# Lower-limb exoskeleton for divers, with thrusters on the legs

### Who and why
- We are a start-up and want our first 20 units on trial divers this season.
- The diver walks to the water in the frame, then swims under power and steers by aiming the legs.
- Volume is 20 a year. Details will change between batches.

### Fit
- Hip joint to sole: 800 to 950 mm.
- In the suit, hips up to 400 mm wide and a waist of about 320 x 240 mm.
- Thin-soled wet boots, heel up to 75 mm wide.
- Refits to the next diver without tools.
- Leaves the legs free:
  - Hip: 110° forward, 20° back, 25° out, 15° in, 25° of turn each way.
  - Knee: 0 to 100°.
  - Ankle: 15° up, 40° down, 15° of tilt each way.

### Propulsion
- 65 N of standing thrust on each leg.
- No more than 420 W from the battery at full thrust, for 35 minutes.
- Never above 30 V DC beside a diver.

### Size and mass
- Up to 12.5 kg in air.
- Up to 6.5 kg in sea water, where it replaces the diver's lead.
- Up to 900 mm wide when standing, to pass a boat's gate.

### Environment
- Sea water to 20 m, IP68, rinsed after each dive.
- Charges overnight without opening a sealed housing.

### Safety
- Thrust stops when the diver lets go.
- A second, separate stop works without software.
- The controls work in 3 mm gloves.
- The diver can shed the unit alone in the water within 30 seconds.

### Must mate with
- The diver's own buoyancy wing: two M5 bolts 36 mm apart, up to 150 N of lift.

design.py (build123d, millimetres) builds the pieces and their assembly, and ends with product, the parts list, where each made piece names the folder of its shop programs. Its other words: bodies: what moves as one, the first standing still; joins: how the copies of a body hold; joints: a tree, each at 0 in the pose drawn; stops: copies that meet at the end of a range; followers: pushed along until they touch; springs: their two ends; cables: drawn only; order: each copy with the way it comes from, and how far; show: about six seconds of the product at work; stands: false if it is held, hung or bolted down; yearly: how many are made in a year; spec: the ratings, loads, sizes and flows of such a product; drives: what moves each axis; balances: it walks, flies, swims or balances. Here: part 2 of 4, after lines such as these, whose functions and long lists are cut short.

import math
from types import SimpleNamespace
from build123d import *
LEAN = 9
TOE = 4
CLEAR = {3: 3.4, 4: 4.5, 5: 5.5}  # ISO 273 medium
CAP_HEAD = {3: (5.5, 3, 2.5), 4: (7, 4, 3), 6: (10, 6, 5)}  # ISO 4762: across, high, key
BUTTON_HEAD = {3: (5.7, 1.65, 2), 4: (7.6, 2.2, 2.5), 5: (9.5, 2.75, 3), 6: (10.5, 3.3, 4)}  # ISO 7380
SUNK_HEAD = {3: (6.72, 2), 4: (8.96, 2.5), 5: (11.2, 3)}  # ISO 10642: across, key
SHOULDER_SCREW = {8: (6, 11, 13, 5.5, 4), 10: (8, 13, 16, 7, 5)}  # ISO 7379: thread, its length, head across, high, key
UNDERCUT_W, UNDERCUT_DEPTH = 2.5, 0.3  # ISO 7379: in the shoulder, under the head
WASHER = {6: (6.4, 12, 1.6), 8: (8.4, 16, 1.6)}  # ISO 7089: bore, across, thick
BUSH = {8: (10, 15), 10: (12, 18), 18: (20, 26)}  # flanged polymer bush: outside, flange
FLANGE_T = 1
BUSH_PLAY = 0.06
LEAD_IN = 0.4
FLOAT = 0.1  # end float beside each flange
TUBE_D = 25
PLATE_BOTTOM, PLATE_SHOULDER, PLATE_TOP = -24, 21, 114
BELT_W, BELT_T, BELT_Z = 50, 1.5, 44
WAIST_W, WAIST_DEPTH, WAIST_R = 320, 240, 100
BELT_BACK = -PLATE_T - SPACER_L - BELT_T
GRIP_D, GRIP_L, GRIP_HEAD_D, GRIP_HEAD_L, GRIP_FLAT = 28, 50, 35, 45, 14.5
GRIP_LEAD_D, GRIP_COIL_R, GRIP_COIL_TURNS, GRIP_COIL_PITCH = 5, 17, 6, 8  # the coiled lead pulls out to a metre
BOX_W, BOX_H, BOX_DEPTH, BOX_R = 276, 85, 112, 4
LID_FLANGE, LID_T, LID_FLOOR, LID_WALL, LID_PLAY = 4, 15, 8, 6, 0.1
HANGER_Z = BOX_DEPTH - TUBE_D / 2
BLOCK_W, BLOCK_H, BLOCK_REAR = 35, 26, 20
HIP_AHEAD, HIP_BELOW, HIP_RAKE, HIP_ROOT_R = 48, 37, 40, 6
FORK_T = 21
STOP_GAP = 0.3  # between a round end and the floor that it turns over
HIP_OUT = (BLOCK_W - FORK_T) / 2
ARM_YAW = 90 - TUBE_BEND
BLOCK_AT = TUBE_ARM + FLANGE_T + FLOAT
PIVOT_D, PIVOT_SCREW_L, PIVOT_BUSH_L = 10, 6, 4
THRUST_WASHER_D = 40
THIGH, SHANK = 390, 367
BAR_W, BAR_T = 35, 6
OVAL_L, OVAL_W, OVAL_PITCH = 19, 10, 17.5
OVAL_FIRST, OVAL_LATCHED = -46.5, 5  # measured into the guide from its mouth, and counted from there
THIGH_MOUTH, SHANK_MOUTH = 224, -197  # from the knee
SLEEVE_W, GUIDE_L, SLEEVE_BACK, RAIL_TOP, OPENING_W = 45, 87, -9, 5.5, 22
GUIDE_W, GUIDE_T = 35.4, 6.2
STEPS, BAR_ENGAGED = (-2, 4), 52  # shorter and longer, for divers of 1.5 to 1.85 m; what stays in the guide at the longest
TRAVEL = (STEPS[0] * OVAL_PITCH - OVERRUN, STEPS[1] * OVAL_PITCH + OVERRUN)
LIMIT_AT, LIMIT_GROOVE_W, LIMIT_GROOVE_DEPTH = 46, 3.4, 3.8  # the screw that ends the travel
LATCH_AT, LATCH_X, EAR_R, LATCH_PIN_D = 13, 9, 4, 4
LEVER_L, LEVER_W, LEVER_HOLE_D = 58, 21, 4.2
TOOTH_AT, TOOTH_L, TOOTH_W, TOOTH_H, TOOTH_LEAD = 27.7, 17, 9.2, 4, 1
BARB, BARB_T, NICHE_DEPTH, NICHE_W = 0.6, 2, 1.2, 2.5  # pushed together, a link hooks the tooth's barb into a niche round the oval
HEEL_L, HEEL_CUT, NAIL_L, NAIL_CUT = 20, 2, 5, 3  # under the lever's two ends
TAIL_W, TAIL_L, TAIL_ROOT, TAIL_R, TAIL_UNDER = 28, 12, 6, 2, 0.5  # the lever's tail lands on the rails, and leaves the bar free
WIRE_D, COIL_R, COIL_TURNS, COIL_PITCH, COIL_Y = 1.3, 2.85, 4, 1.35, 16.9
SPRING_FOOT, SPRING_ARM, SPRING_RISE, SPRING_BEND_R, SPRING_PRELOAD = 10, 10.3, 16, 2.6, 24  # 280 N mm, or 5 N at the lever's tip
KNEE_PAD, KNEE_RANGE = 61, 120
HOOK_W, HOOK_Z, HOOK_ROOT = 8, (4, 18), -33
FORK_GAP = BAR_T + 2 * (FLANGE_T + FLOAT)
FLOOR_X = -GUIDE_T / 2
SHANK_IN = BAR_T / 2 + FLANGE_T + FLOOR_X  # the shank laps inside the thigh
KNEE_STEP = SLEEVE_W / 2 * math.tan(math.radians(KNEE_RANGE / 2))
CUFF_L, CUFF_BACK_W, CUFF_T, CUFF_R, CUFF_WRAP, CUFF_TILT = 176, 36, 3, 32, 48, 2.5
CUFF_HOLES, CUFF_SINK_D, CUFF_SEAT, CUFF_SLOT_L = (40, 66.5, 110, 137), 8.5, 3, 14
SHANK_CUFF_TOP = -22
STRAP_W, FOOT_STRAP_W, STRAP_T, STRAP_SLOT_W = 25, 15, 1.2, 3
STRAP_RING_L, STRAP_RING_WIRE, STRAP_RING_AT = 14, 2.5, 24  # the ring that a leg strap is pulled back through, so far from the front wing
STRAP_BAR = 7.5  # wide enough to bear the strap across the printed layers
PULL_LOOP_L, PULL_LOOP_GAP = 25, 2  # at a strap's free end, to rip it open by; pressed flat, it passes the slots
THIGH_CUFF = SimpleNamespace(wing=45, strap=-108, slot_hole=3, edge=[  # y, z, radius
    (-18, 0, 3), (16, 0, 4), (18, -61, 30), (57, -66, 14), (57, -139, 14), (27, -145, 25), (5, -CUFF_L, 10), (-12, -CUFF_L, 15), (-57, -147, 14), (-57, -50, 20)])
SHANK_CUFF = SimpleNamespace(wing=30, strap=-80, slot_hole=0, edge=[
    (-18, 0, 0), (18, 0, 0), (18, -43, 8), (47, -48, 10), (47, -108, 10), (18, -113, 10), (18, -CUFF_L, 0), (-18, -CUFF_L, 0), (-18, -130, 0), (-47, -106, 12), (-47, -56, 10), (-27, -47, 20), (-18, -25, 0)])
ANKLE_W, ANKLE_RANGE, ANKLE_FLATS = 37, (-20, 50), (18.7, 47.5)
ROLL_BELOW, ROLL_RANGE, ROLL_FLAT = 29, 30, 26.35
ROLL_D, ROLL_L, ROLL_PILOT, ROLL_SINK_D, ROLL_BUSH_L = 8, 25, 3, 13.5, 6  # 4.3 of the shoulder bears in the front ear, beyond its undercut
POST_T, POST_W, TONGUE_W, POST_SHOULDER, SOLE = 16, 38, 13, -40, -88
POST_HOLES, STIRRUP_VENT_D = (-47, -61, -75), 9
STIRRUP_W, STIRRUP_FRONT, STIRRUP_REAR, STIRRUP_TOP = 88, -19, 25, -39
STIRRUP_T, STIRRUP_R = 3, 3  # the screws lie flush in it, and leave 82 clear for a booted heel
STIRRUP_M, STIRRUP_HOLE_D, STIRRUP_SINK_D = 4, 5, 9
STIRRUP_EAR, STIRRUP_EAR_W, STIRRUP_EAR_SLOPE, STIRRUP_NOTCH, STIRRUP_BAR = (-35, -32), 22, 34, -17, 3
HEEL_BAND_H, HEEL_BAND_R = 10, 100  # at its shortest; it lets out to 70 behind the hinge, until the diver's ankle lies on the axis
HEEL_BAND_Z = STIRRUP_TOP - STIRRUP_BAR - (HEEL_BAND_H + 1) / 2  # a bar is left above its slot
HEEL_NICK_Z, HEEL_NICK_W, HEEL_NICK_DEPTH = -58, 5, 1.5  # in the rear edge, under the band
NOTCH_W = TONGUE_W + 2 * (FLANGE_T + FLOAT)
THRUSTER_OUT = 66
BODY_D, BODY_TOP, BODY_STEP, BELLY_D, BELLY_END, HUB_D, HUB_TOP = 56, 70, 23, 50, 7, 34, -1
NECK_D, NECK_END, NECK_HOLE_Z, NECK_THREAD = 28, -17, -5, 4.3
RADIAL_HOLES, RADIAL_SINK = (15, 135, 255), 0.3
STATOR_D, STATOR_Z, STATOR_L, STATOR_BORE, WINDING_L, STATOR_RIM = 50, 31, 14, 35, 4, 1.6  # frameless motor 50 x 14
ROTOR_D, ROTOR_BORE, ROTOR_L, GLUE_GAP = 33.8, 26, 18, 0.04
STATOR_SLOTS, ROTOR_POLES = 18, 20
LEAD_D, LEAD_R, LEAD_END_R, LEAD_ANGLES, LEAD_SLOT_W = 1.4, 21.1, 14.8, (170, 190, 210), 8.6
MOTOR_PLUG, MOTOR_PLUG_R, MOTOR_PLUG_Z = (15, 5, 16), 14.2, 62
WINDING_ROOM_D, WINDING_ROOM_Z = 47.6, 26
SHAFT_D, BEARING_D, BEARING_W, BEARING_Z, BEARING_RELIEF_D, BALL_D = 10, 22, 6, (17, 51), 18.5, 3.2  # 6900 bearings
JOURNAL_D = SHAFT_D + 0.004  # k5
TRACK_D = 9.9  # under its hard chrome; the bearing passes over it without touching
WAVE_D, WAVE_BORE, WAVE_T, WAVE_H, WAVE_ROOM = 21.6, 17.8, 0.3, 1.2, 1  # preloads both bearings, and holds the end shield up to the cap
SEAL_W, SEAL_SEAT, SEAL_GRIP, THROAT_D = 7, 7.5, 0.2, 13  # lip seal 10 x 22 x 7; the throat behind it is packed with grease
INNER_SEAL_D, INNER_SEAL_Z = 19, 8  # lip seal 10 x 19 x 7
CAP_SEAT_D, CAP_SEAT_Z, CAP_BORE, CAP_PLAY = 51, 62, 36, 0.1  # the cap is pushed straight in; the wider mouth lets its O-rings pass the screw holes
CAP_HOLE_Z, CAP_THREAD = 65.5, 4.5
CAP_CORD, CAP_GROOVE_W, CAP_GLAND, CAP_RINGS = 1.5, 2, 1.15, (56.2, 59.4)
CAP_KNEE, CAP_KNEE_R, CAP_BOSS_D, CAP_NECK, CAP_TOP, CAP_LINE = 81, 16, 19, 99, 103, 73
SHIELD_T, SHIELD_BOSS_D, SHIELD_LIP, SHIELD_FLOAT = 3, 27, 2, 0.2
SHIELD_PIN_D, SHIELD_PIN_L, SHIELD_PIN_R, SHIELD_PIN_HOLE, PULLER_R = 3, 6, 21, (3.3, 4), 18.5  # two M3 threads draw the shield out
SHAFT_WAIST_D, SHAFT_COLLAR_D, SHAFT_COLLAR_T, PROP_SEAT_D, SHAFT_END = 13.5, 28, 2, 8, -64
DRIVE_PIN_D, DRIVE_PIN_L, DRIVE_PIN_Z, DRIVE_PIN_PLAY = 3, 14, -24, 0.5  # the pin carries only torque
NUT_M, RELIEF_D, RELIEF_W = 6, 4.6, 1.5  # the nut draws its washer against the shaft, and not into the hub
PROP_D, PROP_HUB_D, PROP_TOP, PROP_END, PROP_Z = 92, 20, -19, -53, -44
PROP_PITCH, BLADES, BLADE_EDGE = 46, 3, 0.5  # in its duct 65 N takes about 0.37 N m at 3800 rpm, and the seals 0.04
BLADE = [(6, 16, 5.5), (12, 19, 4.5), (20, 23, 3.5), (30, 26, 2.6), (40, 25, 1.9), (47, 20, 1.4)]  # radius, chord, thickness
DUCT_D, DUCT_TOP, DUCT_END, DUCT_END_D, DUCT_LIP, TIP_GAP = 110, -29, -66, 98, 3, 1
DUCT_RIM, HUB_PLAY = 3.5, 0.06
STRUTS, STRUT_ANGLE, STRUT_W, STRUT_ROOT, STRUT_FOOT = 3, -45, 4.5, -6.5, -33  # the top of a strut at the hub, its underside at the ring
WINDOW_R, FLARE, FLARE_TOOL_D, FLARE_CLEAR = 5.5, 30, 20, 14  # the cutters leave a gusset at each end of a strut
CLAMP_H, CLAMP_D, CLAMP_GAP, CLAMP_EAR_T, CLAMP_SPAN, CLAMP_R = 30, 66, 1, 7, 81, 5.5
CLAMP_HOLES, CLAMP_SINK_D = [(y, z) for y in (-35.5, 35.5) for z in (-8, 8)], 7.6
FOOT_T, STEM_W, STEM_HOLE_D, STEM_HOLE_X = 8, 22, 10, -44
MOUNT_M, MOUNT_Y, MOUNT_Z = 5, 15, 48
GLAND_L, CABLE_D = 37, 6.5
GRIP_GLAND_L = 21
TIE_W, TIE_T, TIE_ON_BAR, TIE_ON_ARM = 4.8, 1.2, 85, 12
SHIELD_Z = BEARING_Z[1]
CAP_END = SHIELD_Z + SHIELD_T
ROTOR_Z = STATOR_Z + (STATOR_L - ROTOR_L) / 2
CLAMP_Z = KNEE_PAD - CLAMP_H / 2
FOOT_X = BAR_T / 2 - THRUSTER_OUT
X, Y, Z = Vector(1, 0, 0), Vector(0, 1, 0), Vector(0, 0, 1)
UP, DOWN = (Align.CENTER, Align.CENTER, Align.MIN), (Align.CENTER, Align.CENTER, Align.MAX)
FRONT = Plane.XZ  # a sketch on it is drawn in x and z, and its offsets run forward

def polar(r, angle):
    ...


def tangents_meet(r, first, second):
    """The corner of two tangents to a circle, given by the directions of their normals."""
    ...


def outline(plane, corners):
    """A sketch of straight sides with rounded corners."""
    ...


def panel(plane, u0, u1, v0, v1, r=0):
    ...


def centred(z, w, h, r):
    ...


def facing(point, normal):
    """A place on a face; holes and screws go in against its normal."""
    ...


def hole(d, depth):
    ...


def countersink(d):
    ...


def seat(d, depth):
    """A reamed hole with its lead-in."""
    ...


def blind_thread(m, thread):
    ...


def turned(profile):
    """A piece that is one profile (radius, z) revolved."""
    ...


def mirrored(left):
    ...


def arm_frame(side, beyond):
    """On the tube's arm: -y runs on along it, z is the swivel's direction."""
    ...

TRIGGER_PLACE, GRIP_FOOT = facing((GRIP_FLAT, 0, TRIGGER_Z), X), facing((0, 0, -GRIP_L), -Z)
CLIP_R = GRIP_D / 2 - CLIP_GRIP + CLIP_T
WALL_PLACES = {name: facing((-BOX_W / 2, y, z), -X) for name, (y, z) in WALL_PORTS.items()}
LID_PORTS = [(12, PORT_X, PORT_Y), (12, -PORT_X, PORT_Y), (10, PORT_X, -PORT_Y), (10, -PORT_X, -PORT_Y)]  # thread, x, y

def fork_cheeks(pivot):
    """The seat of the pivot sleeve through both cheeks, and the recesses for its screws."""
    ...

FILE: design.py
def make_thrust_washer():
    with BuildPart() as washer:
        with BuildSketch():
            Circle(THRUST_WASHER_D / 2)
            Circle(BUSH[PIVOT_D][1] / 2 + 0.25, mode=Mode.SUBTRACT)
        extrude(amount=FLANGE_T)
    return washer.part


# ================================================================ bars, sleeves and latches
THIGH_BAR = SimpleNamespace(mouth=THIGH_MOUTH - THIGH, way=-1, eye=[  # way: from the pivot toward the sleeve
    (BAR_W / 2, BAR_W / 2, BAR_W / 2), (-BAR_W / 2, BAR_W / 2, BAR_W / 2)])
SHANK_BAR = SimpleNamespace(mouth=SHANK_MOUTH + SHANK, way=1, eye=[
    tangents_meet(BAR_W / 2, 180, 270 - ANKLE_FLATS[0]), (*tangents_meet(BAR_W / 2, 270 - ANKLE_FLATS[0], 270 + ANKLE_FLATS[1]), BAR_W / 2), tangents_meet(BAR_W / 2, 270 + ANKLE_FLATS[1], 360)])


def limit_groove(bar):
    """In the bar's rear edge: its ends meet the M3 screw in the sleeve."""
    ends = sorted(bar.mouth + bar.way * (LIMIT_AT + end) for end in TRAVEL)
    return panel(FRONT.offset(-BAR_W / 2), -LIMIT_GROOVE_W / 2, LIMIT_GROOVE_W / 2, ends[0] - LIMIT_GROOVE_W / 2, ends[1] + LIMIT_GROOVE_W / 2, LIMIT_GROOVE_W / 2)


def ovals(bar):
    return [bar.mouth + bar.way * (OVAL_FIRST + k * OVAL_PITCH) for k in range(OVAL_LATCHED + STEPS[1] + 1)]


def oval_outline(z, grow=0):
    along, across = OVAL_W / 2 + grow, OVAL_L / 2 + grow
    return panel(Plane.YZ, -across, across, z - along, z + along, along)


def bar_outline(bar, plane=Plane.YZ):
    tip = bar.mouth + bar.way * (BAR_ENGAGED + STEPS[1] * OVAL_PITCH)  # past the guide's end, to suit a taller diver
    with BuildSketch(plane) as sketch:
        add(outline(Plane.XY, [*bar.eye, (bar.way * BAR_W / 2, tip, 2), (-bar.way * BAR_W / 2, tip, 2)]))
        with Locations(*[(0, z) for z in ovals(bar)]):
            SlotOverall(OVAL_L, OVAL_W, mode=Mode.SUBTRACT)
    return sketch.sketch


def make_bar(bar):
    with BuildPart() as link:
        extrude(bar_outline(bar), BAR_T / 2, both=True)
        with Locations(*[facing(X * side * BAR_T / 2, X * side) for side in (1, -1)]):
            seat(BUSH[PIVOT_D][0], BAR_T)
        for z in ovals(bar):
            extrude(oval_outline(z, NICHE_DEPTH), NICHE_W / 2, both=True, mode=Mode.SUBTRACT)
        extrude(limit_groove(bar), LIMIT_GROOVE_DEPTH, dir=-Y, mode=Mode.SUBTRACT)
    return link.part


def make_thigh_bar():
    return make_bar(THIGH_BAR)


def make_shank_bar():
    return make_bar(SHANK_BAR)


def add_guide(mouth, way, cuff_top):
    """The T-slot that a bar slides in, the ears of its latch and the holes for the cuff; way points into the guide."""
    z0, z1 = sorted((mouth, mouth + way * GUIDE_L))
    pin, half = mouth + way * LATCH_AT, SLEEVE_W / 2
    extrude(panel(Plane.YZ.offset(FLOOR_X), -half, half, z0, z1), RAIL_TOP - FLOOR_X)
    extrude(panel(Plane.YZ.offset(FLOOR_X), -OPENING_W / 2, OPENING_W / 2, z0, z1), RAIL_TOP - FLOOR_X, mode=Mode.SUBTRACT)
    extrude(panel(Plane.YZ.offset(FLOOR_X), -GUIDE_W / 2, GUIDE_W / 2, z0, z1), GUIDE_T, mode=Mode.SUBTRACT)
    ear = [(RAIL_TOP, pin - EAR_R), (LATCH_X + EAR_R, pin - EAR_R, EAR_R), (LATCH_X + EAR_R, pin + EAR_R, EAR_R), (RAIL_TOP, pin + EAR_R)]
    for side in (1, -1):
        extrude(outline(FRONT.offset(side * half), ear), (SLEEVE_W - GUIDE_W) / 2, dir=Y * side)
    with Locations(facing((LATCH_X, half, pin), Y)):
        hole(LATCH_PIN_D, SLEEVE_W)
    with Locations(facing((0, half, mouth + way * LIMIT_AT), Y)):
        hole(3, (SLEEVE_W - GUIDE_W) / 2)
    with Locations(*[facing((SLEEVE_BACK, 0, cuff_top - at), -X) for at in CUFF_HOLES]):
        hole(4, FLOOR_X - SLEEVE_BACK)


def thigh_sleeve_outline(x=SLEEVE_BACK, top=THIGH_MOUTH):
    r = SLEEVE_W / 2
    return outline(Plane.YZ.offset(x), [(-r, -r, r), (r, -r, r), (r, top), (-r, top)])


def make_left_thigh_sleeve():
    """About the knee's axis."""
    with BuildPart() as sleeve:
        extrude(thigh_sleeve_outline(), FLOOR_X - SLEEVE_BACK)
        extrude(thigh_sleeve_outline(FLOOR_X, KNEE_PAD), BAR_T / 2 - FLOOR_X)
        extrude(panel(Plane.YZ.offset(-BAR_T / 2), -SLEEVE_W, SLEEVE_W, -SLEEVE_W, KNEE_STEP), SLEEVE_BACK, mode=Mode.SUBTRACT)  # the lap; its step stops the knee
        add_guide(THIGH_MOUTH, -1, THIGH_MOUTH)
        with Locations(*[facing(X * side * BAR_T / 2, X * side) for side in (1, -1)]):
            seat(BUSH[PIVOT_D][0], BAR_T)
        with Locations(*[facing((SLEEVE_BACK, y, MOUNT_Z), -X) for y in (-MOUNT_Y, MOUNT_Y)]):
            hole(CLEAR[MOUNT_M], BAR_T / 2 - SLEEVE_BACK)
            countersink(SUNK_HEAD[MOUNT_M][0])
    return sleeve.part


def make_right_thigh_sleeve():
    return mirrored(make_left_thigh_sleeve())


def shank_sleeve_outline():
    r, front = SLEEVE_W / 2, -SLEEVE_W / 2 - HOOK_W
    hook = Vector(-r, HOOK_Z[1])
    normal = math.degrees(math.atan2(hook.Y, hook.X) - math.acos(r / hook.length))
    return outline(Plane.YZ.offset(SLEEVE_BACK), [(-r, SHANK_MOUTH), (r, SHANK_MOUTH), (*tangents_meet(r, 0, normal), r), (-r, HOOK_Z[1]), (front, HOOK_Z[1]), (front, HOOK_ROOT, 4), (-r, HOOK_ROOT - HOOK_W, 6)])


HOOK_TOP = SHANK_IN + BAR_T / 2


def make_left_shank_sleeve():
    """About the knee's axis."""
    with BuildPart() as sleeve:
        extrude(shank_sleeve_outline(), FLOOR_X - SLEEVE_BACK)
        extrude(panel(Plane.YZ.offset(FLOOR_X), -SLEEVE_W / 2 - HOOK_W, -SLEEVE_W / 2, *HOOK_Z), HOOK_TOP - FLOOR_X)  # meets the thigh when the knee is straight
        add_guide(SHANK_MOUTH, 1, SHANK_CUFF_TOP)
        with Locations(facing((FLOOR_X, 0, 0), X), facing((SLEEVE_BACK, 0, 0), -X)):
            seat(PIVOT_D, FLOOR_X - SLEEVE_BACK)
    return sleeve.part


def make_right_shank_sleeve():
    return mirrored(make_left_shank_sleeve())


LEVER_UNDER = BAR_T / 2 - LATCH_X


def tooth_outline(x=LEVER_UNDER, less=0):
    """Its neck is less by the barb, which faces the pin."""
    half, far = (TOOTH_L - less) / 2, -TOOTH_AT - TOOTH_W / 2
    return panel(Plane.YZ.offset(x), -half, half, far, far + TOOTH_W - less, (TOOTH_W - less) / 2)


def lever_outline():
    half = [(LEVER_W / 2, -LEVER_L), (LEVER_W / 2, TAIL_ROOT, TAIL_R), (TAIL_W / 2, TAIL_ROOT), (TAIL_W / 2, TAIL_L)]
    return outline(Plane.YZ, half + [(-y, *rest) for y, *rest in half[::-1]])


def make_latch_lever():
    """About its pin; it lies along -z, and its tail meets the sleeve's rails when it is lifted."""
    heel = LEVER_UNDER + HEEL_CUT
    side = [(0, -LEVER_L), (0, -EAR_R), (EAR_R, -EAR_R, EAR_R), (EAR_R, TAIL_L, EAR_R), (-TAIL_UNDER, TAIL_L), (-TAIL_UNDER, EAR_R), (heel, EAR_R), (heel, -HEEL_L), (LEVER_UNDER, -HEEL_L),
            (LEVER_UNDER, NAIL_L - LEVER_L), (LEVER_UNDER + NAIL_CUT, NAIL_L - LEVER_L), (LEVER_UNDER + NAIL_CUT, -LEVER_L)]
    with BuildPart() as lever:
        extrude(outline(FRONT, side), TAIL_W / 2, both=True)
        extrude(lever_outline(), LATCH_X, both=True, mode=Mode.INTERSECT)
        extrude(tooth_outline(less=BARB), BARB_T - TOOTH_H)
        extrude(tooth_outline(LEVER_UNDER - TOOTH_H), BARB_T)
        chamfer(lever.faces().sort_by(Axis.X)[0].edges(), TOOTH_LEAD)
        with Locations(facing((0, LEVER_W / 2, 0), Y)):
            hole(LEVER_HOLE_D, LEVER_W)
    return lever.part


def spring_path():
    """One half of the spring: foot on the rail, coils round the pin, arm, and the bridge over the lever's back."""
    turns = COIL_TURNS + SPRING_RISE / 360
    coil = Plane((0, COIL_Y, 0), x_dir=-X, z_dir=-Y) * Edge.make_helix(COIL_PITCH, turns * COIL_PITCH, COIL_R)
    start, onward = (Vector(heading.X, 0, heading.Z).normalized() for heading in (coil % 0, coil % 1))
    arm = coil @ 1 + onward * SPRING_ARM
    bend = Edge.make_tangent_arc(arm, onward, arm + (onward - Y) * SPRING_BEND_R)
    return [Edge.make_line(coil @ 0 - start * SPRING_FOOT, coil @ 0), coil, Edge.make_line(coil @ 1, arm), bend, Edge.make_line(bend @ 1, bend @ 1 - Y * (bend @ 1).Y)]


def make_latch_spring():
    foot, coil, *arm = spring_path()
    with BuildPart() as spring:
        for stretch, heading in ((foot, foot % 0), (coil, foot % 1), *[(edge, edge % 0) for edge in arm]):
            with BuildSketch(Plane(stretch @ 0, z_dir=heading)):
                Circle(WIRE_D / 2)
            sweep(path=stretch, is_frenet=True)
        mirror(about=FRONT)
    return spring.part


# ================================================================ cuffs and straps
CUFF_SHELL = Pos(-CUFF_T, 0, 0) * Rot(0, CUFF_TILT, 0)  # the shell leans in toward the foot, on a wedge


def wing_frame(way):
    """Where a wing leaves the curve: y runs along it, x through it from the inside; way is 1 behind, -1 in front."""
    x, y = polar(CUFF_R, way * CUFF_WRAP)
    return CUFF_SHELL * Pos(x - CUFF_R, y, 0) * Rot(0, 0, way * CUFF_WRAP)


def cuff_section(wing, radius):
    """The curve of that radius with its two straight wings, as corners."""
    tips = []
    for way in (-1, 1):
        x, y = polar(radius, way * CUFF_WRAP)
        along = polar(wing, way * (90 + CUFF_WRAP))
        tips.append((x - CUFF_R + along[0], y + along[1]))
    return [tips[0], (radius / math.cos(math.radians(CUFF_WRAP)) - CUFF_R, 0, radius), tips[1]]


def make_cuff(cuff):
    """For the left leg; its back lies on x = 0."""
    top, length = CUFF_SHELL * Pos(0, 0, 10), CUFF_L + 20
    with BuildPart() as part:
        extrude(top * outline(Plane.XY, cuff_section(cuff.wing, CUFF_R + CUFF_T)), -length)
        extrude(panel(Plane.YZ, -CUFF_BACK_W / 2, CUFF_BACK_W / 2, -CUFF_L, 0), -CUFF_R / 2)
        extrude(top * outline(Plane.XY, cuff_section(cuff.wing + CUFF_T, CUFF_R)), -length, mode=Mode.SUBTRACT)
        extrude(outline(Plane.YZ, cuff.edge), 3 * CUFF_R, dir=-X, mode=Mode.INTERSECT)
        for way in (1, -1):
            with BuildSketch(Plane(wing_frame(way) * Plane.YZ.location)):
                with Locations((way * (cuff.wing - STRAP_BAR - STRAP_SLOT_W / 2), cuff.strap)):
                    SlotOverall(STRAP_W + STRAP_SLOT_W + 1, STRAP_SLOT_W, rotation=90)
            extrude(amount=2 * CUFF_T, both=True, mode=Mode.SUBTRACT)
        for k, at in enumerate(CUFF_HOLES):
            play = (CUFF_SLOT_L - CUFF_SINK_D) * (k == cuff.slot_hole)
            for d, x in ((CLEAR[4], 0), (CUFF_SINK_D, -CUFF_SEAT)):
                extrude(panel(Plane.YZ.offset(x), -d / 2, d / 2, -at - (d + play) / 2, -at + (d + play) / 2, d / 2), -CUFF_R, mode=Mode.SUBTRACT)
    return part.part


def make_left_thigh_cuff():
    return make_cuff(THIGH_CUFF)


def make_right_thigh_cuff():
    return mirrored(make_left_thigh_cuff())


def make_left_shank_cuff():
    return make_cuff(SHANK_CUFF)


def make_right_shank_cuff():
    return mirrored(make_left_shank_cuff())


EYE_GAP, EYE_TAIL = 0.05, 10


def strap_arch(half_span, slope):
    """Its centre on the x axis, and its radius."""
    r = (half_span + polar(EYE_TAIL, slope)[0]) / math.sin(math.radians(slope))
    return -polar(EYE_TAIL, slope)[1] - polar(r, slope)[0], r


def make_strap(half_span, slope, plate, bar, width):
    """A closed hook-and-loop strap that arches toward -x, with an eye round the bar at the tip of each wing; the tips lie at y = +-half_span."""
    gap, tail, (centre, r) = EYE_GAP, EYE_TAIL, strap_arch(half_span, slope)
    inner, outer = plate / 2 + gap, plate / 2 + gap + STRAP_T
    with BuildPart() as strap:
        with BuildSketch():
            with BuildLine():
                arc = CenterArc((centre, 0), r, slope - 1, 362 - 2 * slope)
                offset(arc, STRAP_T / 2, kind=Kind.ARC)
            make_face()
            for way in (1, -1):
                tip = Pos(0, way * half_span) * Rot(0, 0, way * (90 + slope))
                add(tip * outline(Plane.XY, [(-bar - gap - STRAP_T, -outer, STRAP_T), (0, -outer), (tail, -STRAP_T), (tail, STRAP_T), (0, outer), (-bar - gap - STRAP_T, outer, STRAP_T)]))
                add(tip * outline(Plane.XY, [(-bar - gap, -inner), (0, -inner), (tail * 0.7, 0), (0, inner), (-bar - gap, inner)]), mode=Mode.SUBTRACT)
            near = centre - r - STRAP_T
            for grow, mode in ((STRAP_T, Mode.ADD), (0, Mode.SUBTRACT)):  # the pull loop
                add(panel(Plane.XY, near - PULL_LOOP_GAP - grow, near + grow, -grow, PULL_LOOP_L + grow, grow), mode=mode)
        extrude(amount=width / 2, both=True)
    return strap.part


def wing_tip(cuff):
    return cuff_section(cuff.wing, CUFF_R + CUFF_T / 2)[2]


def make_leg_strap(cuff):
    return make_strap(wing_tip(cuff)[1], CUFF_WRAP, CUFF_T, STRAP_BAR, STRAP_W)


def make_strap_ring():
    """It lies flat on the strap, which runs along y."""
    with BuildPart() as ring:
        with BuildSketch(Plane.YZ):
            RectangleRounded(STRAP_RING_L, STRAP_W + 2 * STRAP_RING_WIRE, STRAP_RING_WIRE + 1)
            RectangleRounded(STRAP_RING_L - 2 * STRAP_RING_WIRE, STRAP_W, 1, mode=Mode.SUBTRACT)
        extrude(amount=STRAP_RING_WIRE)
        fillet(ring.faces().sort_by(Axis.X)[-1].edges(), 1)
    return ring.part


def strap_ring_place(cuff, side):
    centre, r = strap_arch(wing_tip(cuff)[1], CUFF_WRAP)
    seated = math.sqrt((r + STRAP_T / 2) ** 2 - (STRAP_RING_L / 2 - STRAP_RING_WIRE) ** 2)
    return Pos(centre, 0, 0) * Rot(0, 0, -side * (CUFF_WRAP + math.degrees(STRAP_RING_AT / r))) * Pos(seated, 0, 0)


def make_foot_strap():
    return make_strap((STIRRUP_W - STIRRUP_T) / 2, 90, STIRRUP_T, STIRRUP_BAR, FOOT_STRAP_W)


# ================================================================ ankle and foot
def ankle_outline():
    r, low = ANKLE_W / 2, -ROLL_BELOW - FORK_T / 2
    return outline(Plane.YZ, [(-r, low), (r, low), (r, r, r), (-r, r, r)])


def ankle_lug_outline():
    r = FORK_T / 2
    return outline(FRONT, [(-r, -ROLL_BELOW - r, r), (r, -ROLL_BELOW - r, r), (r, ANKLE_W), (-r, ANKLE_W)])


NOTCH_ROOF = POST_T / 2 + STOP_GAP - ROLL_BELOW
ROLL_SEAT = (ANKLE_W + NOTCH_W) / 2 + ROLL_PILOT  # the shoulder stands in both ears
ROLL_SINK = ROLL_SEAT - ROLL_L + FLOAT


def make_ankle_fork():
    with BuildPart() as fork:
        extrude(ankle_outline(), FORK_T / 2, both=True)
        extrude(ankle_lug_outline(), ANKLE_W, both=True, mode=Mode.INTERSECT)
        with Locations((0, 0, -BAR_W / 2 - STOP_GAP)):
            Box(FORK_GAP, ANKLE_W, 2 * ANKLE_W, align=UP, mode=Mode.SUBTRACT)
        with Locations((0, 0, NOTCH_ROOF)):
            Box(FORK_T, NOTCH_W, FORK_T, align=DOWN, mode=Mode.SUBTRACT)
        fork_cheeks(Vector())
        with Locations(facing((0, -ANKLE_W / 2, -ROLL_BELOW), -Y)):
            hole(ROLL_SINK_D, ROLL_SINK)
            hole(ROLL_D, ROLL_SEAT)
            hole(SHOULDER_SCREW[ROLL_D][0], ANKLE_W)
    return fork.part


def post_outline():
    """The tongue's two flats meet the roof of the fork's notch at the ends of the roll."""
    r = POST_T / 2
    top = [tangents_meet(r, 0, 90 - ROLL_FLAT), (*tangents_meet(r, 90 - ROLL_FLAT, 90 + ROLL_FLAT), r), tangents_meet(r, 90 + ROLL_FLAT, 180)]
    return outline(FRONT, [(-r, SOLE), (r, SOLE), *[(x, z - ROLL_BELOW, *more) for x, z, *more in top]])


def make_foot_post():
    with BuildPart() as post:
        extrude(post_outline(), POST_W / 2, both=True)
        for side in (1, -1):
            extrude(panel(FRONT.offset(side * TONGUE_W / 2), -POST_T, POST_T, POST_SHOULDER, 0), side * POST_W, mode=Mode.SUBTRACT)
        with Locations(*[facing((0, side * TONGUE_W / 2, -ROLL_BELOW), Y * side) for side in (1, -1)]):
            seat(BUSH[ROLL_D][0], TONGUE_W)
        with Locations(*[facing((POST_T / 2, 0, z), X) for z in POST_HOLES]):
            hole(STIRRUP_M, POST_T)
    return post.part

STIRRUP_EAR_FRAME = Pos(*STIRRUP_EAR) * Rot(0, 0, STIRRUP_EAR_SLOPE)  # in a side's sketch: x along the ear's edge


def stirrup_side(foot):
    """Corners (y, z, radius) of a side, from its foot at the rear round to its foot in front."""
    ear = [(*tuple((STIRRUP_EAR_FRAME * Pos(way * STIRRUP_EAR_W / 2, 0)).position)[:2], 1) for way in (1, -1)]
    nick = [(STIRRUP_REAR, HEEL_NICK_Z - HEEL_NICK_W / 2), (STIRRUP_REAR - HEEL_NICK_DEPTH, HEEL_NICK_Z, 1), (STIRRUP_REAR, HEEL_NICK_Z + HEEL_NICK_W / 2)]
    return [(STIRRUP_REAR, foot), *nick, (STIRRUP_REAR, STIRRUP_TOP, 1), (STIRRUP_NOTCH, STIRRUP_TOP, 1), *ear, (STIRRUP_FRONT, SOLE + STIRRUP_T + STIRRUP_R), (STIRRUP_FRONT, foot)]


def stirrup_slots(plane):
    """For the foot strap and for the heel band."""
    with BuildSketch(plane) as slots:
        with Locations(STIRRUP_EAR_FRAME * Pos(0, -STIRRUP_BAR - STRAP_SLOT_W / 2)):
            RectangleRounded(FOOT_STRAP_W + 1, STRAP_SLOT_W, 0.5)
        with Locations((STIRRUP_REAR - STIRRUP_BAR - STRAP_SLOT_W / 2, HEEL_BAND_Z)):
            RectangleRounded(STRAP_SLOT_W, HEEL_BAND_H + 1, 0.5)
    return slots.sketch


def make_left_stirrup():
    """Its outer side lies on x = 0."""
    w, t, r = STIRRUP_W, STIRRUP_T, STIRRUP_R
    section = [(0, 0), (-t, 0), (-t, SOLE + t, r), (t - w, SOLE + t, r), (t - w, 0), (-w, 0), (-w, SOLE, r + t), (0, SOLE, r + t)]
    with BuildPart() as stirrup:
        extrude(outline(FRONT, section), w, both=True)
        extrude(outline(Plane.YZ, stirrup_side(SOLE)), w, dir=-X, mode=Mode.INTERSECT)
        extrude(stirrup_slots(Plane.YZ), -w, mode=Mode.SUBTRACT)
        with Locations(*[facing((-w, 0, z), -X) for z in POST_HOLES]):
            hole(STIRRUP_VENT_D, t)
        with Locations(*[facing((-t, 0, z), -X) for z in POST_HOLES]):
            hole(STIRRUP_HOLE_D, t)
            countersink(STIRRUP_SINK_D)
    return stirrup.part


def make_right_stirrup():
    return mirrored(make_left_stirrup())


def make_heel_band():
    """A hook-and-loop strap, folded back on itself, with an eye round the bar in the rear edge of each side; those edges lie on y = 0."""
    half, eye = (STIRRUP_W - STIRRUP_T) / 2, (STIRRUP_T + 2 * EYE_GAP, STIRRUP_BAR + 2 * EYE_GAP)
    with BuildPart() as band:
        with BuildSketch():
            with BuildLine():
                RadiusArc((-half, 0), (half, 0), HEEL_BAND_R)
                offset(amount=STRAP_T, kind=Kind.ARC)
            make_face()
            with Locations((-half, -STIRRUP_BAR / 2), (half, -STIRRUP_BAR / 2)):
                RectangleRounded(eye[0] + 2 * STRAP_T, eye[1] + 2 * STRAP_T, STRAP_T)
                Rectangle(*eye, mode=Mode.SUBTRACT)
        extrude(amount=HEEL_BAND_H / 2, both=True)
    return band.part


# ================================================================ thruster
def bracket_outline():
    ear, web = -CLAMP_GAP / 2 - CLAMP_EAR_T, CLAMP_D / 2 * math.sqrt(2)
    half = [(FOOT_X, SLEEVE_W / 2), (FOOT_X + FOOT_T, SLEEVE_W / 2), (FOOT_X + FOOT_T, STEM_W / 2, CLAMP_R), (STEM_W / 2 - web, STEM_W / 2, CLAMP_R),
            (-CLAMP_EAR_T * 2, web - CLAMP_EAR_T * 2), (ear, web - CLAMP_EAR_T * 2, CLAMP_R), (ear, CLAMP_SPAN / 2), (-CLAMP_GAP / 2, CLAMP_SPAN / 2)]
    with BuildSketch() as sketch:
        add(outline(Plane.XY, [(x, -y, *r) for x, y, *r in half] + half[::-1]))
        Circle(BODY_D / 2, mode=Mode.SUBTRACT)
    return sketch.sketch


def make_thruster_bracket():
    with BuildPart() as bracket:
        extrude(bracket_outline(), CLAMP_H / 2, both=True)
        with Locations((STEM_HOLE_X, 0, CLAMP_H / 2)):
            hole(STEM_HOLE_D, CLAMP_H)
        with Locations(*[facing((FOOT_X, y, MOUNT_Z - CLAMP_Z), -X) for y in (-MOUNT_Y, MOUNT_Y)]):
            hole(MOUNT_M, FOOT_T + CLAMP_R)
        with Locations(*[facing((-CLAMP_GAP / 2, y, z), X) for y, z in CLAMP_HOLES]):
            hole(4, CLAMP_EAR_T + CLAMP_R)
    return bracket.part


def clamp_outline():
    with BuildSketch() as sketch:
        Circle(CLAMP_D / 2)
        Rectangle(CLAMP_GAP + 2 * CLAMP_EAR_T, CLAMP_SPAN)
        fillet([v for v in sketch.vertices() if v.X > 0 and abs(v.Y) < CLAMP_D / 2 and abs(v.Y) > BODY_D / 2], CLAMP_R)
        Circle(BODY_D / 2, mode=Mode.SUBTRACT)
        split(bisect_by=Plane.YZ.offset(CLAMP_GAP / 2))
    return sketch.sketch


CLAMP_SEAT = CLAMP_GAP / 2 + CLAMP_EAR_T - 0.5


def make_thruster_clamp():
    with BuildPart() as clamp:
        extrude(clamp_outline(), CLAMP_H / 2, both=True)
        with Locations(*[facing((CLAMP_D / 2, y, z), X) for y, z in CLAMP_HOLES]):
            hole(CLAMP_SINK_D, CLAMP_D / 2 - CLAMP_SEAT)
            hole(CLEAR[4], CLAMP_D / 2)
    return clamp.part


STATOR_SEAT_R, BEARING_SEAT_R = (STATOR_D + GLUE_GAP) / 2, BEARING_D / 2  # only the stator is bonded in; the end shield and both outer rings slide (H7), and come out with the shaft
WAVE_Z = BEARING_Z[0] - WAVE_ROOM
HOUSING_OUTSIDE = [(NECK_D / 2 - 0.5, NECK_END), (NECK_D / 2, NECK_END + 0.5), (NECK_D / 2, HUB_TOP), (HUB_D / 2, HUB_TOP), (BELLY_D / 2, BELLY_END, 8), (BELLY_D / 2, BODY_STEP - 2),
                   (BODY_D / 2, BODY_STEP + 1), (BODY_D / 2, BODY_TOP - 0.4), (BODY_D / 2 - 0.4, BODY_TOP)]
HOUSING_INSIDE = [(CAP_SEAT_D / 2 + 0.3, BODY_TOP), (CAP_SEAT_D / 2, BODY_TOP - 0.8), (CAP_SEAT_D / 2, CAP_SEAT_Z), (STATOR_SEAT_R, CAP_SEAT_Z - 1.2), (STATOR_SEAT_R, STATOR_Z), (WINDING_ROOM_D / 2, STATOR_Z),
                  (WINDING_ROOM_D / 2, WINDING_ROOM_Z), (HUB_D / 2, BEARING_Z[0] + BEARING_W + 1), (BEARING_SEAT_R + 0.5, BEARING_Z[0] + BEARING_W + 1), (BEARING_SEAT_R, BEARING_Z[0] + BEARING_W + 0.5),
                  (BEARING_SEAT_R, WAVE_Z), (INNER_SEAL_D / 2 + 0.3, WAVE_Z), (INNER_SEAL_D / 2, WAVE_Z - 0.8), (INNER_SEAL_D / 2, INNER_SEAL_Z), (THROAT_D / 2, INNER_SEAL_Z)]
HOUSING_SEAL_SEAT = [(BEARING_D / 2 + 0.3, NECK_END), (BEARING_D / 2, NECK_END + 0.8), (BEARING_D / 2, NECK_END + SEAL_SEAT), (THROAT_D / 2, NECK_END + SEAL_SEAT)]


def screw_places(d, z):
    """For the three radial screws of the duct, or of the cap."""
    return [facing((*polar(d / 2, a), z), polar(1, a)) for a in RADIAL_HOLES]


def sunk_hole(depth):
    hole(CLEAR[3], depth)
    countersink(SUNK_HEAD[3][0] + 2 * RADIAL_SINK)


def make_motor_housing():
    with BuildPart() as housing:
        revolve(outline(FRONT, HOUSING_OUTSIDE + HOUSING_INSIDE + HOUSING_SEAL_SEAT[::-1]), Axis.Z)
        with Locations(*screw_places(BODY_D, CAP_HOLE_Z)):
            sunk_hole(BODY_D / 4)
        with Locations(*screw_places(NECK_D, NECK_HOLE_Z)):
            blind_thread(3, NECK_THREAD)
    return housing.part


CAP_PLUG_R, CAP_COLLAR_R = STATOR_SEAT_R - CAP_PLAY / 2, (CAP_SEAT_D - CAP_PLAY) / 2
CAP_PLUG = [(CAP_PLUG_R - 0.4, CAP_END), (CAP_PLUG_R, CAP_END + 0.4), (CAP_PLUG_R, CAP_SEAT_Z), (CAP_COLLAR_R, CAP_SEAT_Z + 1), (CAP_COLLAR_R, BODY_TOP), (BODY_D / 2 - 0.4, BODY_TOP), (BODY_D / 2, BODY_TOP + 0.4)]
CAP_DOME = [(BODY_D / 2, CAP_KNEE, CAP_KNEE_R), (CAP_BOSS_D / 2, CAP_NECK), (CAP_BOSS_D / 2, CAP_TOP - 0.5), (CAP_BOSS_D / 2 - 0.5, CAP_TOP)]
CAP_INSIDE = [(CAP_BORE / 2 + 0.4, CAP_END), (CAP_BORE / 2, CAP_END + 0.4), (CAP_BORE / 2, CAP_KNEE), (CAP_BOSS_D / 2, CAP_NECK - 5.5), (6, CAP_NECK - 5.5)]
CAP_GROOVES = [(z, CAP_GROOVE_W, STATOR_SEAT_R - CAP_GLAND) for z in CAP_RINGS] + [(CAP_LINE, 0.8, BODY_D / 2 - 0.4)]  # middle, width, root
SHIELD_PIN = polar(SHIELD_PIN_R, LEAD_ANGLES[1] + 180)
PULLER_HOLES = [polar(PULLER_R, LEAD_ANGLES[1] + turn) for turn in (90, -90)]


def make_motor_cap():
    with BuildPart() as cap:
        revolve(outline(FRONT, CAP_PLUG + CAP_DOME + [(6, CAP_TOP)] + CAP_INSIDE[::-1]), Axis.Z)
        for z, width, root in CAP_GROOVES:
            revolve(panel(FRONT, root, BODY_D, z - width / 2, z + width / 2), Axis.Z, mode=Mode.SUBTRACT)
        with Locations(*screw_places(2 * CAP_COLLAR_R, CAP_HOLE_Z)):
            blind_thread(3, CAP_THREAD)
        with Locations(facing((*SHIELD_PIN, CAP_END), -Z)):
            hole(*SHIELD_PIN_HOLE)
    return cap.part


SHIELD_R, SHIELD_FOOT, SHIELD_TOP = STATOR_D / 2, STATOR_Z + STATOR_L + SHIELD_FLOAT, SHIELD_Z + BEARING_W + SHIELD_LIP
SHIELD_OUTSIDE = [(SHIELD_R - 0.3, SHIELD_FOOT), (SHIELD_R, SHIELD_FOOT + 0.3), (SHIELD_R, CAP_END), (SHIELD_BOSS_D / 2, CAP_END), (SHIELD_BOSS_D / 2, SHIELD_TOP - 0.5), (SHIELD_BOSS_D / 2 - 0.5, SHIELD_TOP)]
SHIELD_INSIDE = [(WINDING_ROOM_D / 2, SHIELD_FOOT), (WINDING_ROOM_D / 2, SHIELD_Z), (BEARING_SEAT_R + 0.4, SHIELD_Z), (BEARING_SEAT_R, SHIELD_Z + 0.4), (BEARING_SEAT_R, SHIELD_Z + BEARING_W),
                 (BEARING_RELIEF_D / 2, SHIELD_Z + BEARING_W), (BEARING_RELIEF_D / 2, SHIELD_TOP)]


def lead_slot():
    """Wide enough for the motor's plug to pass."""
    with BuildSketch(Plane.XY.offset(CAP_END)) as slot:
        with BuildLine():
            arc = CenterArc((0, 0), (SHIELD_BOSS_D + LEAD_SLOT_W) / 2 + 0.4, LEAD_ANGLES[0], LEAD_ANGLES[2] - LEAD_ANGLES[0])
        SlotArc(arc, LEAD_SLOT_W)
    return slot.sketch


def make_end_shield():
    with BuildPart() as shield:
        revolve(outline(FRONT, SHIELD_OUTSIDE + SHIELD_INSIDE[::-1]), Axis.Z)
        extrude(lead_slot(), SHIELD_T, dir=-Z, mode=Mode.SUBTRACT)
        with Locations((*SHIELD_PIN, CAP_END)):
            hole(SHIELD_PIN_D, SHIELD_T)
        with Locations(*[(*at, CAP_END) for at in PULLER_HOLES]):
            hole(3, SHIELD_T)
    return shield.part


SHAFT_TOP, SHAFT_SHOULDER, ROTOR_SEAT_R = SHIELD_Z + BEARING_W, BEARING_Z[0] + BEARING_W, (ROTOR_BORE - GLUE_GAP) / 2
TRACK_FROM, TRACK_TO = PROP_TOP + WASHER[PROP_SEAT_D][2], INNER_SEAL_Z + SEAL_W + 0.5
SHAFT_BELOW = [(NUT_M / 2 - 0.6, SHAFT_END), (NUT_M / 2, SHAFT_END + 0.6), (NUT_M / 2, PROP_END), (PROP_SEAT_D / 2 - 0.1, PROP_END), (PROP_SEAT_D / 2, PROP_END + 0.5), (PROP_SEAT_D / 2, TRACK_FROM),
               (TRACK_D / 2 - 0.25, TRACK_FROM), (TRACK_D / 2, TRACK_FROM + 1.2), (TRACK_D / 2, TRACK_TO), (JOURNAL_D / 2, TRACK_TO + 1), (JOURNAL_D / 2, SHAFT_SHOULDER),
               (SHAFT_WAIST_D / 2, SHAFT_SHOULDER), (SHAFT_WAIST_D / 2, ROTOR_Z - SHAFT_COLLAR_T), (SHAFT_COLLAR_D / 2, ROTOR_Z - SHAFT_COLLAR_T)]
SHAFT_ABOVE = [(SHAFT_D / 2 - 0.4, SHAFT_TOP), (JOURNAL_D / 2, SHAFT_TOP - 0.4), (JOURNAL_D / 2, SHIELD_Z), (SHAFT_WAIST_D / 2, SHIELD_Z), (SHAFT_WAIST_D / 2, ROTOR_Z + ROTOR_L),
               (ROTOR_SEAT_R - 0.5, ROTOR_Z + ROTOR_L), (ROTOR_SEAT_R, ROTOR_Z + ROTOR_L - 0.5), (ROTOR_SEAT_R, ROTOR_Z), (SHAFT_COLLAR_D / 2, ROTOR_Z)]


def make_propeller_shaft():
    with BuildPart() as shaft:
        revolve(outline(FRONT, [(0, SHAFT_END), *SHAFT_BELOW, *SHAFT_ABOVE[::-1], (0, SHAFT_TOP)]), Axis.Z)
        revolve(panel(FRONT, RELIEF_D / 2, NUT_M, PROP_END - RELIEF_W, PROP_END), Axis.Z, mode=Mode.SUBTRACT)
        with Locations(facing((PROP_SEAT_D / 2, 0, DRIVE_PIN_Z), X)):
            hole(DRIVE_PIN_D, PROP_SEAT_D)
    return shaft.part


def blade_section(r, chord, thick):
    """A flat face and a round back, set to the pitch."""
    with BuildSketch(Plane((r, 0, PROP_Z), x_dir=Y, z_dir=X).rotated((math.degrees(math.atan2(PROP_PITCH, 2 * math.pi * r)), 0, 0))) as section:
        with BuildLine():
            back = ThreePointArc((chord / 2, BLADE_EDGE - thick / 2), (0, thick / 2), (-chord / 2, BLADE_EDGE - thick / 2))
            Polyline(back @ 1, (-chord / 2, -thick / 2), (chord / 2, -thick / 2), back @ 0)
        make_face()
    return section.sketch


def make_left_propeller():
    """Right-handed: turned anticlockwise from above it drives the water down."""
    with BuildPart() as blade:
        loft([blade_section(*row) for row in BLADE])
        with Locations((0, 0, PROP_Z)):
            Cylinder(PROP_D / 2, PROP_D, rotation=(0, 0, 180), mode=Mode.INTERSECT)
    with BuildPart() as propeller:
        revolve(outline(FRONT, [(0, PROP_TOP), (0, PROP_END), (PROP_HUB_D / 2, PROP_END, 1), (PROP_HUB_D / 2, PROP_TOP, 1)]), Axis.Z)
        with PolarLocations(0, BLADES, start_angle=60):
            add(blade.part)
        with Locations((0, 0, PROP_TOP)):
            seat(PROP_SEAT_D + 0.2, PROP_TOP - PROP_END)
            Box(DRIVE_PIN_L + 1, DRIVE_PIN_D + 0.2, PROP_TOP - DRIVE_PIN_Z + DRIVE_PIN_D / 2 + DRIVE_PIN_PLAY, align=DOWN, mode=Mode.SUBTRACT)
    return propeller.part


def make_right_propeller():
    return mirrored(make_left_propeller())


DUCT_THROAT, DUCT_MOUTH, HUB_BORE_R = PROP_D / 2 + TIP_GAP, DUCT_D / 2 - DUCT_RIM, (NECK_D + HUB_PLAY) / 2
DUCT_OUTSIDE = [(DUCT_END_D / 2 - 0.5, DUCT_END), (DUCT_END_D / 2, DUCT_END + 0.5), (DUCT_D / 2 - 2, DUCT_TOP - DUCT_LIP - 1), (DUCT_D / 2, DUCT_TOP - DUCT_LIP, 1), (DUCT_D / 2, DUCT_TOP - 0.6)]
DUCT_ABOVE = [(HUB_D / 2 - 0.3, HUB_TOP), (HUB_D / 2, HUB_TOP - 0.3), (HUB_D / 2, STRUT_ROOT), (DUCT_MOUTH - 0.5, DUCT_TOP), (DUCT_D / 2 - 0.6, DUCT_TOP), DUCT_OUTSIDE[-1]]
DUCT_INSIDE = [(DUCT_THROAT + 0.5, DUCT_END), (DUCT_THROAT, DUCT_END + 0.5), (DUCT_THROAT, STRUT_FOOT), (HUB_D / 2, NECK_END), (HUB_BORE_R, NECK_END), (HUB_BORE_R, HUB_TOP)]
WINDOW_ANGLES = [STRUT_ANGLE + (k + 0.5) * 360 / STRUTS for k in range(STRUTS)]
FLARE_R, FLARE_SPAN = DUCT_THROAT - 1, 180 / STRUTS - FLARE_CLEAR  # the way of the conical cutter's point, to each side of a window's middle
FLARE_Z = DUCT_TOP - (DUCT_MOUTH - FLARE_R) / math.tan(math.radians(FLARE))


def duct_windows():
    with BuildSketch(Plane.XY.offset(HUB_TOP)) as windows:
        Circle(DUCT_THROAT)
        Circle(HUB_D / 2, mode=Mode.SUBTRACT)
        with PolarLocations(DUCT_D / 4, STRUTS, start_angle=STRUT_ANGLE):
            Rectangle(DUCT_D / 2, STRUT_W, mode=Mode.SUBTRACT)
        fillet([v for v in windows.vertices() if abs(v.Y) > 1e-6], WINDOW_R)
    return windows.sketch


def make_duct():
    """Turned as a bell; three windows leave the struts, and the inlet flares between them."""
    high = FLARE_TOOL_D / 2 / math.tan(math.radians(FLARE))
    with BuildPart() as duct:
        revolve(outline(FRONT, DUCT_OUTSIDE + DUCT_ABOVE[-2::-1] + DUCT_INSIDE[::-1]), Axis.Z)
        with Locations((0, 0, HUB_TOP)):
            countersink(2 * (HUB_BORE_R + LEAD_IN))
        extrude(duct_windows(), STRUT_FOOT - 1 - HUB_TOP, mode=Mode.SUBTRACT)
        for middle in WINDOW_ANGLES:
            with BuildSketch(Plane.XY.offset(FLARE_Z + high)):
                with BuildLine():
                    arc = CenterArc((0, 0), FLARE_R, middle - FLARE_SPAN, 2 * FLARE_SPAN)
                SlotArc(arc, FLARE_TOOL_D)
            extrude(amount=1 - high, taper=FLARE, mode=Mode.SUBTRACT)
        with Locations(*screw_places(HUB_D, NECK_HOLE_Z)):
            sunk_hole(HUB_D / 4)
    return duct.part


def make_stator():
    with BuildPart() as stack:
        with BuildSketch():
            Circle(STATOR_D / 2)
            Circle(STATOR_BORE / 2, mode=Mode.SUBTRACT)
            with PolarLocations(STATOR_BORE / 2, STATOR_SLOTS):
                Rectangle(2.4, 1.2, mode=Mode.SUBTRACT)  # slot mouths
        extrude(amount=STATOR_L)
    return stack.part


def make_windings():
    outer, inner = STATOR_D / 2 - STATOR_RIM, STATOR_BORE / 2 + 1.3
    with BuildPart() as windings:
        for z in (-WINDING_L, STATOR_L):
            revolve(panel(FRONT, inner, outer, z, z + WINDING_L), Axis.Z)
        ends = windings.edges().filter_by(GeomType.CIRCLE).group_by(Axis.Z)
        chamfer(ends[0] + ends[-1], WINDING_L * 0.3)
        with Locations((0, 0, -WINDING_L), (0, 0, STATOR_L + WINDING_L)), PolarLocations(LEAD_R, STATOR_SLOTS):
            Box(outer - inner + 2, 0.5 + STATOR_D / 150, WINDING_L * 1.5, mode=Mode.SUBTRACT)  # between the coils
    return windings.part


def make_motor_leads():
    """Bent in over the windings, clear of the cap"""
    foot, bend = STATOR_L + WINDING_L, STATOR_L + WINDING_L + 2.5
    with BuildPart() as leads:
        for a in LEAD_ANGLES:
            with BuildLine():
                FilletPolyline(*[(*polar(r, a), z) for r, z in ((LEAD_R, foot), (LEAD_R, bend), (LEAD_END_R, bend), (LEAD_END_R, MOTOR_PLUG_Z - STATOR_Z))], radius=2)
            with BuildSketch(Plane((*polar(LEAD_R, a), foot))):
                Circle(LEAD_D / 2)
            sweep()
    return leads.part


def make_motor_plug():
    """Both halves, mated"""
    with BuildPart() as plug:
        with BuildSketch():
            SlotOverall(*MOTOR_PLUG[:2], rotation=90)
        extrude(amount=MOTOR_PLUG[2])
    return plug.part


def make_rotor():
    with BuildPart() as rotor:
        with BuildSketch(Plane.XY.offset(STATOR_L / 2)):
            Circle(ROTOR_D / 2)
            Circle(ROTOR_BORE / 2, mode=Mode.SUBTRACT)
            with PolarLocations(ROTOR_D / 2, ROTOR_POLES):
                Rectangle(0.55 * (ROTOR_D - ROTOR_BORE), 0.5, mode=Mode.SUBTRACT)  # between the magnets
        extrude(amount=ROTOR_L / 2, both=True)
    return rotor.part


def make_bearing_ring(inner, outer, balls):
    a, b, c = inner / 2, outer / 2, 0.3
    with BuildPart() as ring:
        revolve(outline(FRONT, [(a, c), (a + c, 0), (b - c, 0), (b, c), (b, BEARING_W - c), (b - c, BEARING_W), (a + c, BEARING_W), (a, BEARING_W - c)]), Axis.Z)
        with Locations((0, 0, BEARING_W / 2)):
            Torus((SHAFT_D + BEARING_D) / 4, BALL_D / 2 + (0 if balls else 0.04), mode=Mode.ADD if balls else Mode.SUBTRACT)
    return ring.part


def make_wave_washer():  # three waves
    wave = (WAVE_H - WAVE_T) / 2
    rims = [Edge.make_spline([(*polar(d / 2, a), wave + polar(wave, 3 * a)[0]) for a in range(0, 360, 10)], periodic=True) for d in (WAVE_BORE, WAVE_D)]
    with BuildPart() as washer:
        extrude(Face.make_surface_from_curves(*rims), WAVE_T, dir=Z)
    return washer.part


def make_shaft_seal(d):
    """Its back lies on z = 0, its sprung lip faces the water below"""
    r, out, w = TRACK_D / 2 - SEAL_GRIP, d / 2, SEAL_W
    return turned([(out - 0.4, 0), (out, -0.7), (out, 0.7 - w), (out - 0.4, -w), (out - 1.6, -w), (out - 1.6, -2), (r + 2.1, -2), (r + 2.6, 0.5 - w), (r + 1.5, 0.5 - w), (r, -5), (r + 0.8, -2), (r + 0.8, 0)])


def make_gland(cable, top):
    """M12 x 1.5; it seats on z = 0. top: its profile above the dome nut's flats."""
    r = cable / 2
    with BuildPart() as gland:
        revolve(outline(FRONT, [(r, -7), (5.3, -7), (6, -6.3), (6, 0), (7.5, 0), *top, (r, top[-1][1])]), Axis.Z)
        for z, height in ((0, 5), (6.5, 8)):
            with BuildSketch(Plane.XY.offset(z)):
                RegularPolygon(8, 6, major_radius=False)
                Circle(6, mode=Mode.SUBTRACT)
            extrude(amount=height)
    return gland.part


def make_motor_gland():
    return make_gland(CABLE_D, [(7.5, 22, 2), (5.5, 22), (5.5, 27), (4.8, 27.5), (4.8, 32), (4.3, 32.5), (4.3, GLAND_L)])


def make_grip_gland():
    return make_gland(GRIP_LEAD_D, [(7.5, GRIP_GLAND_L, 3)])


# ================================================================ fasteners
def make_screw(head, key, m, length):
    """head: its profile from the shank's edge up to the axis."""
    top = head[-1][1]
    with BuildPart() as screw:
        revolve(outline(FRONT, [(0, -length), (m * 0.38, -length), (m / 2, m * 0.12 - length), *head]), Axis.Z)
        with BuildSketch(Plane.XY.offset(top)):
            RegularPolygon(key / 2, 6, major_radius=False)
        extrude(amount=-0.55 * key, mode=Mode.SUBTRACT)
    return screw.part


def make_cap_screw(m, length):
    d, k, key = CAP_HEAD[m]
    return make_screw([(m / 2, 0), (d / 2, 0), (d / 2, k, 0.1 * m), (0, k)], key, m, length)


def make_button_screw(m, length, flange=0):
    d, k, key = BUTTON_HEAD[m]
    rim = [(flange / 2, 0), (flange / 2, 0.3 * k), (d / 2, 0.3 * k)] if flange else [(d / 2, 0), (d / 2, 0.15 * k)]
    return make_screw([(m / 2, 0), *rim, (d * 0.36, k, d * 0.2), (0, k)], key, m, length)


def make_sunk_screw(m, length):
    d, key = SUNK_HEAD[m]
    return make_screw([(m / 2, (m - d) / 2), (d / 2, 0), (0, 0)], key, m, length)


def make_shoulder_screw(d, length):
    """The shoulder's end lies on z = 0."""
    m, thread, across, high, key = SHOULDER_SCREW[d]
    r, neck, relieved = d / 2 - 0.01, d / 2 - UNDERCUT_DEPTH, length - UNDERCUT_W
    return make_screw([(m / 2, 0), (r - 0.2, 0), (r, 0.2), (r, relieved), (neck, relieved + UNDERCUT_DEPTH), (neck, length), (across / 2, length), (across / 2, length + high, 0.6), (0, length + high)], key, m, thread)


def make_dowel(d, length):
    c = d / 10
    return turned([(0, 0), (d / 2 - c, 0), (d / 2, c), (d / 2, length - c), (d / 2 - c, length), (0, length)])


def make_bush(d, length):
    """Its flange stands on z = 0."""
    (outside, flange), bore, end = BUSH[d], (d + BUSH_PLAY) / 2, FLANGE_T - length
    return turned([(bore, end), (outside / 2 - 0.4, end), (outside / 2, end + 0.7), (outside / 2, 0), (flange / 2, 0), (flange / 2, FLANGE_T), (bore + 0.3, FLANGE_T), (bore, FLANGE_T - 0.3)])


def make_locknut():
    with BuildPart() as nut:
        with BuildSketch():
            RegularPolygon(5, 6, major_radius=False)
        extrude(amount=5.2)
        Cylinder(4.7, 7, align=UP)
        Cylinder(3, 7, align=UP, mode=Mode.SUBTRACT)
    return nut.part


def make_washer(m):
    bore, across, thick = WASHER[m]
    return turned([(bore / 2, 0), (across / 2, 0), (across / 2, thick), (bore / 2, thick)])


def make_cap_ring():
    with BuildPart() as ring:
        Torus(STATOR_SEAT_R - CAP_GLAND / 2, CAP_CORD / 2)
    return ring.part


def make_cable_tie(w, depth, r):
    """Drawn round a section w by depth, with corners r, and the cable that lies behind it"""
    cable = CABLE_D / 2
    with BuildPart() as tie:
        for grow, mode in ((TIE_T, Mode.ADD), (0, Mode.SUBTRACT)):
            with BuildSketch() as loop:
                add(centred(0, w + 2 * grow, depth + 2 * grow, r + grow))
                add(panel(Plane.XY, -cable - grow, cable + grow, 0, depth / 2 + CABLE_D + grow, cable + grow))
            extrude(amount=TIE_W / 2, both=True, mode=mode)
        with Locations((0, depth / 2 + CABLE_D + TIE_T + 1.5, 0)):
            Box(6, 4, 7)
    return tie.part


# ================================================================ frames
LEFT, RIGHT = 1, -1
ALONG_X, ALONG_Y = Rot(0, 90, 0), Rot(-90, 0, 0)  # turn z into x, and z into y
FLIP = Rot(180, 0, 0)


def leg_frames(waist, side):
    leg = SimpleNamespace(side=side, name="left" if side == LEFT else "right", index=(1 - side) // 2)
    leg.Name, outward = leg.name.capitalize(), Rot(0, 0, 90 - 90 * side)
    leg.block = waist * arm_frame(side, BLOCK_AT + BLOCK_REAR)
    leg.fork = leg.block * Pos(0, 0, -BLOCK_H / 2 - FLANGE_T) * Rot(0, 0, side * (TOE - ARM_YAW))
    leg.hip = leg.fork * Pos(side * HIP_OUT, -HIP_AHEAD, -HIP_BELOW) * Rot(-LEAN, 0, 0)
    leg.knee = leg.hip * Pos(0, 0, -THIGH)
    leg.shank = leg.knee * Pos(-side * SHANK_IN, 0, 0)
    leg.ankle = leg.shank * Pos(0, 0, -SHANK)
    leg.roll = math.degrees(math.asin(leg.ankle.x_axis.direction.Z))  # lays the sole flat
    leg.foot = leg.ankle * Pos(0, 0, -ROLL_BELOW) * Rot(0, leg.roll, 0) * Pos(0, 0, ROLL_BELOW)
    leg.stirrup = leg.foot * Pos(-side * POST_T / 2, 0, 0)
    leg.thruster = leg.knee * Pos(side * THRUSTER_OUT, 0, 0)
    leg.clamp = leg.thruster * outward * Pos(0, 0, CLAMP_Z)
    leg.latches = [leg.knee * outward * Pos(LATCH_X, 0, THIGH_MOUTH - LATCH_AT), leg.shank * outward * Pos(LATCH_X, 0, SHANK_MOUTH + LATCH_AT) * FLIP]
    leg.cuffs = [leg.knee * Pos(side * SLEEVE_BACK, 0, THIGH_MOUTH), leg.shank * Pos(side * SLEEVE_BACK, 0, SHANK_CUFF_TOP)]
    leg.straps = [place * outward * CUFF_SHELL * Pos(wing_tip(cuff)[0], 0, cuff.strap) for place, cuff in zip(leg.cuffs, (THIGH_CUFF, SHANK_CUFF))]
    leg.out, leg.into = Rot(0, side * 90, 0), Rot(0, -side * 90, 0)  # turn z outward, and z inward
    return leg


WAIST = Pos(0, 0, -(leg_frames(Rot(LEAN, 0, 0), LEFT).foot * Pos(0, 0, SOLE)).position.Z + 0.1) * Rot(LEAN, 0, 0)
LEGS = [leg_frames(WAIST, side) for side in (LEFT, RIGHT)]
PLATE = WAIST * Pos(0, -TUBE_D / 2, 0)
BOX = WAIST * Pos(0, HANGER_Z, PLATE_BOTTOM - BOX_H / 2) * Rot(90, 0, 0)
BOARD = BOX * Pos(0, 0, LID_T)
BELT = PLATE * Pos(0, BELT_BACK, 0)
CLIP = BELT * Pos(RIGHT * (WAIST_W / 2 + BELT_T + CLIP_R), -WAIST_DEPTH / 2, BELT_Z + BELT_W / 2)
GRIP = CLIP * Rot(0, 0, -90)  # the trigger looks forward
THROTTLE, TRIGGER = GRIP * Pos(0, 0, GRIP_HEAD_L), GRIP * TRIGGER_PLACE
CHARGER, VENT, STOP_SWITCH = (BOX * place for place in WALL_PLACES.values())
*THRUSTER_SOCKETS, ISOLATOR, GRIP_SOCKET = (BOX * Pos(x, y, 0) * FLIP for _, x, y in LID_PORTS)
MOTOR_PLUG_PLACE = Rot(0, 0, LEAD_ANGLES[1]) * Pos(MOTOR_PLUG_R, 0, MOTOR_PLUG_Z)


def both_faces(frame, half):
    """Two places on the x axis that look away from each other."""
    return [frame * Pos(side * half, 0, 0) * Rot(0, side * 90, 0) for side in (1, -1)]
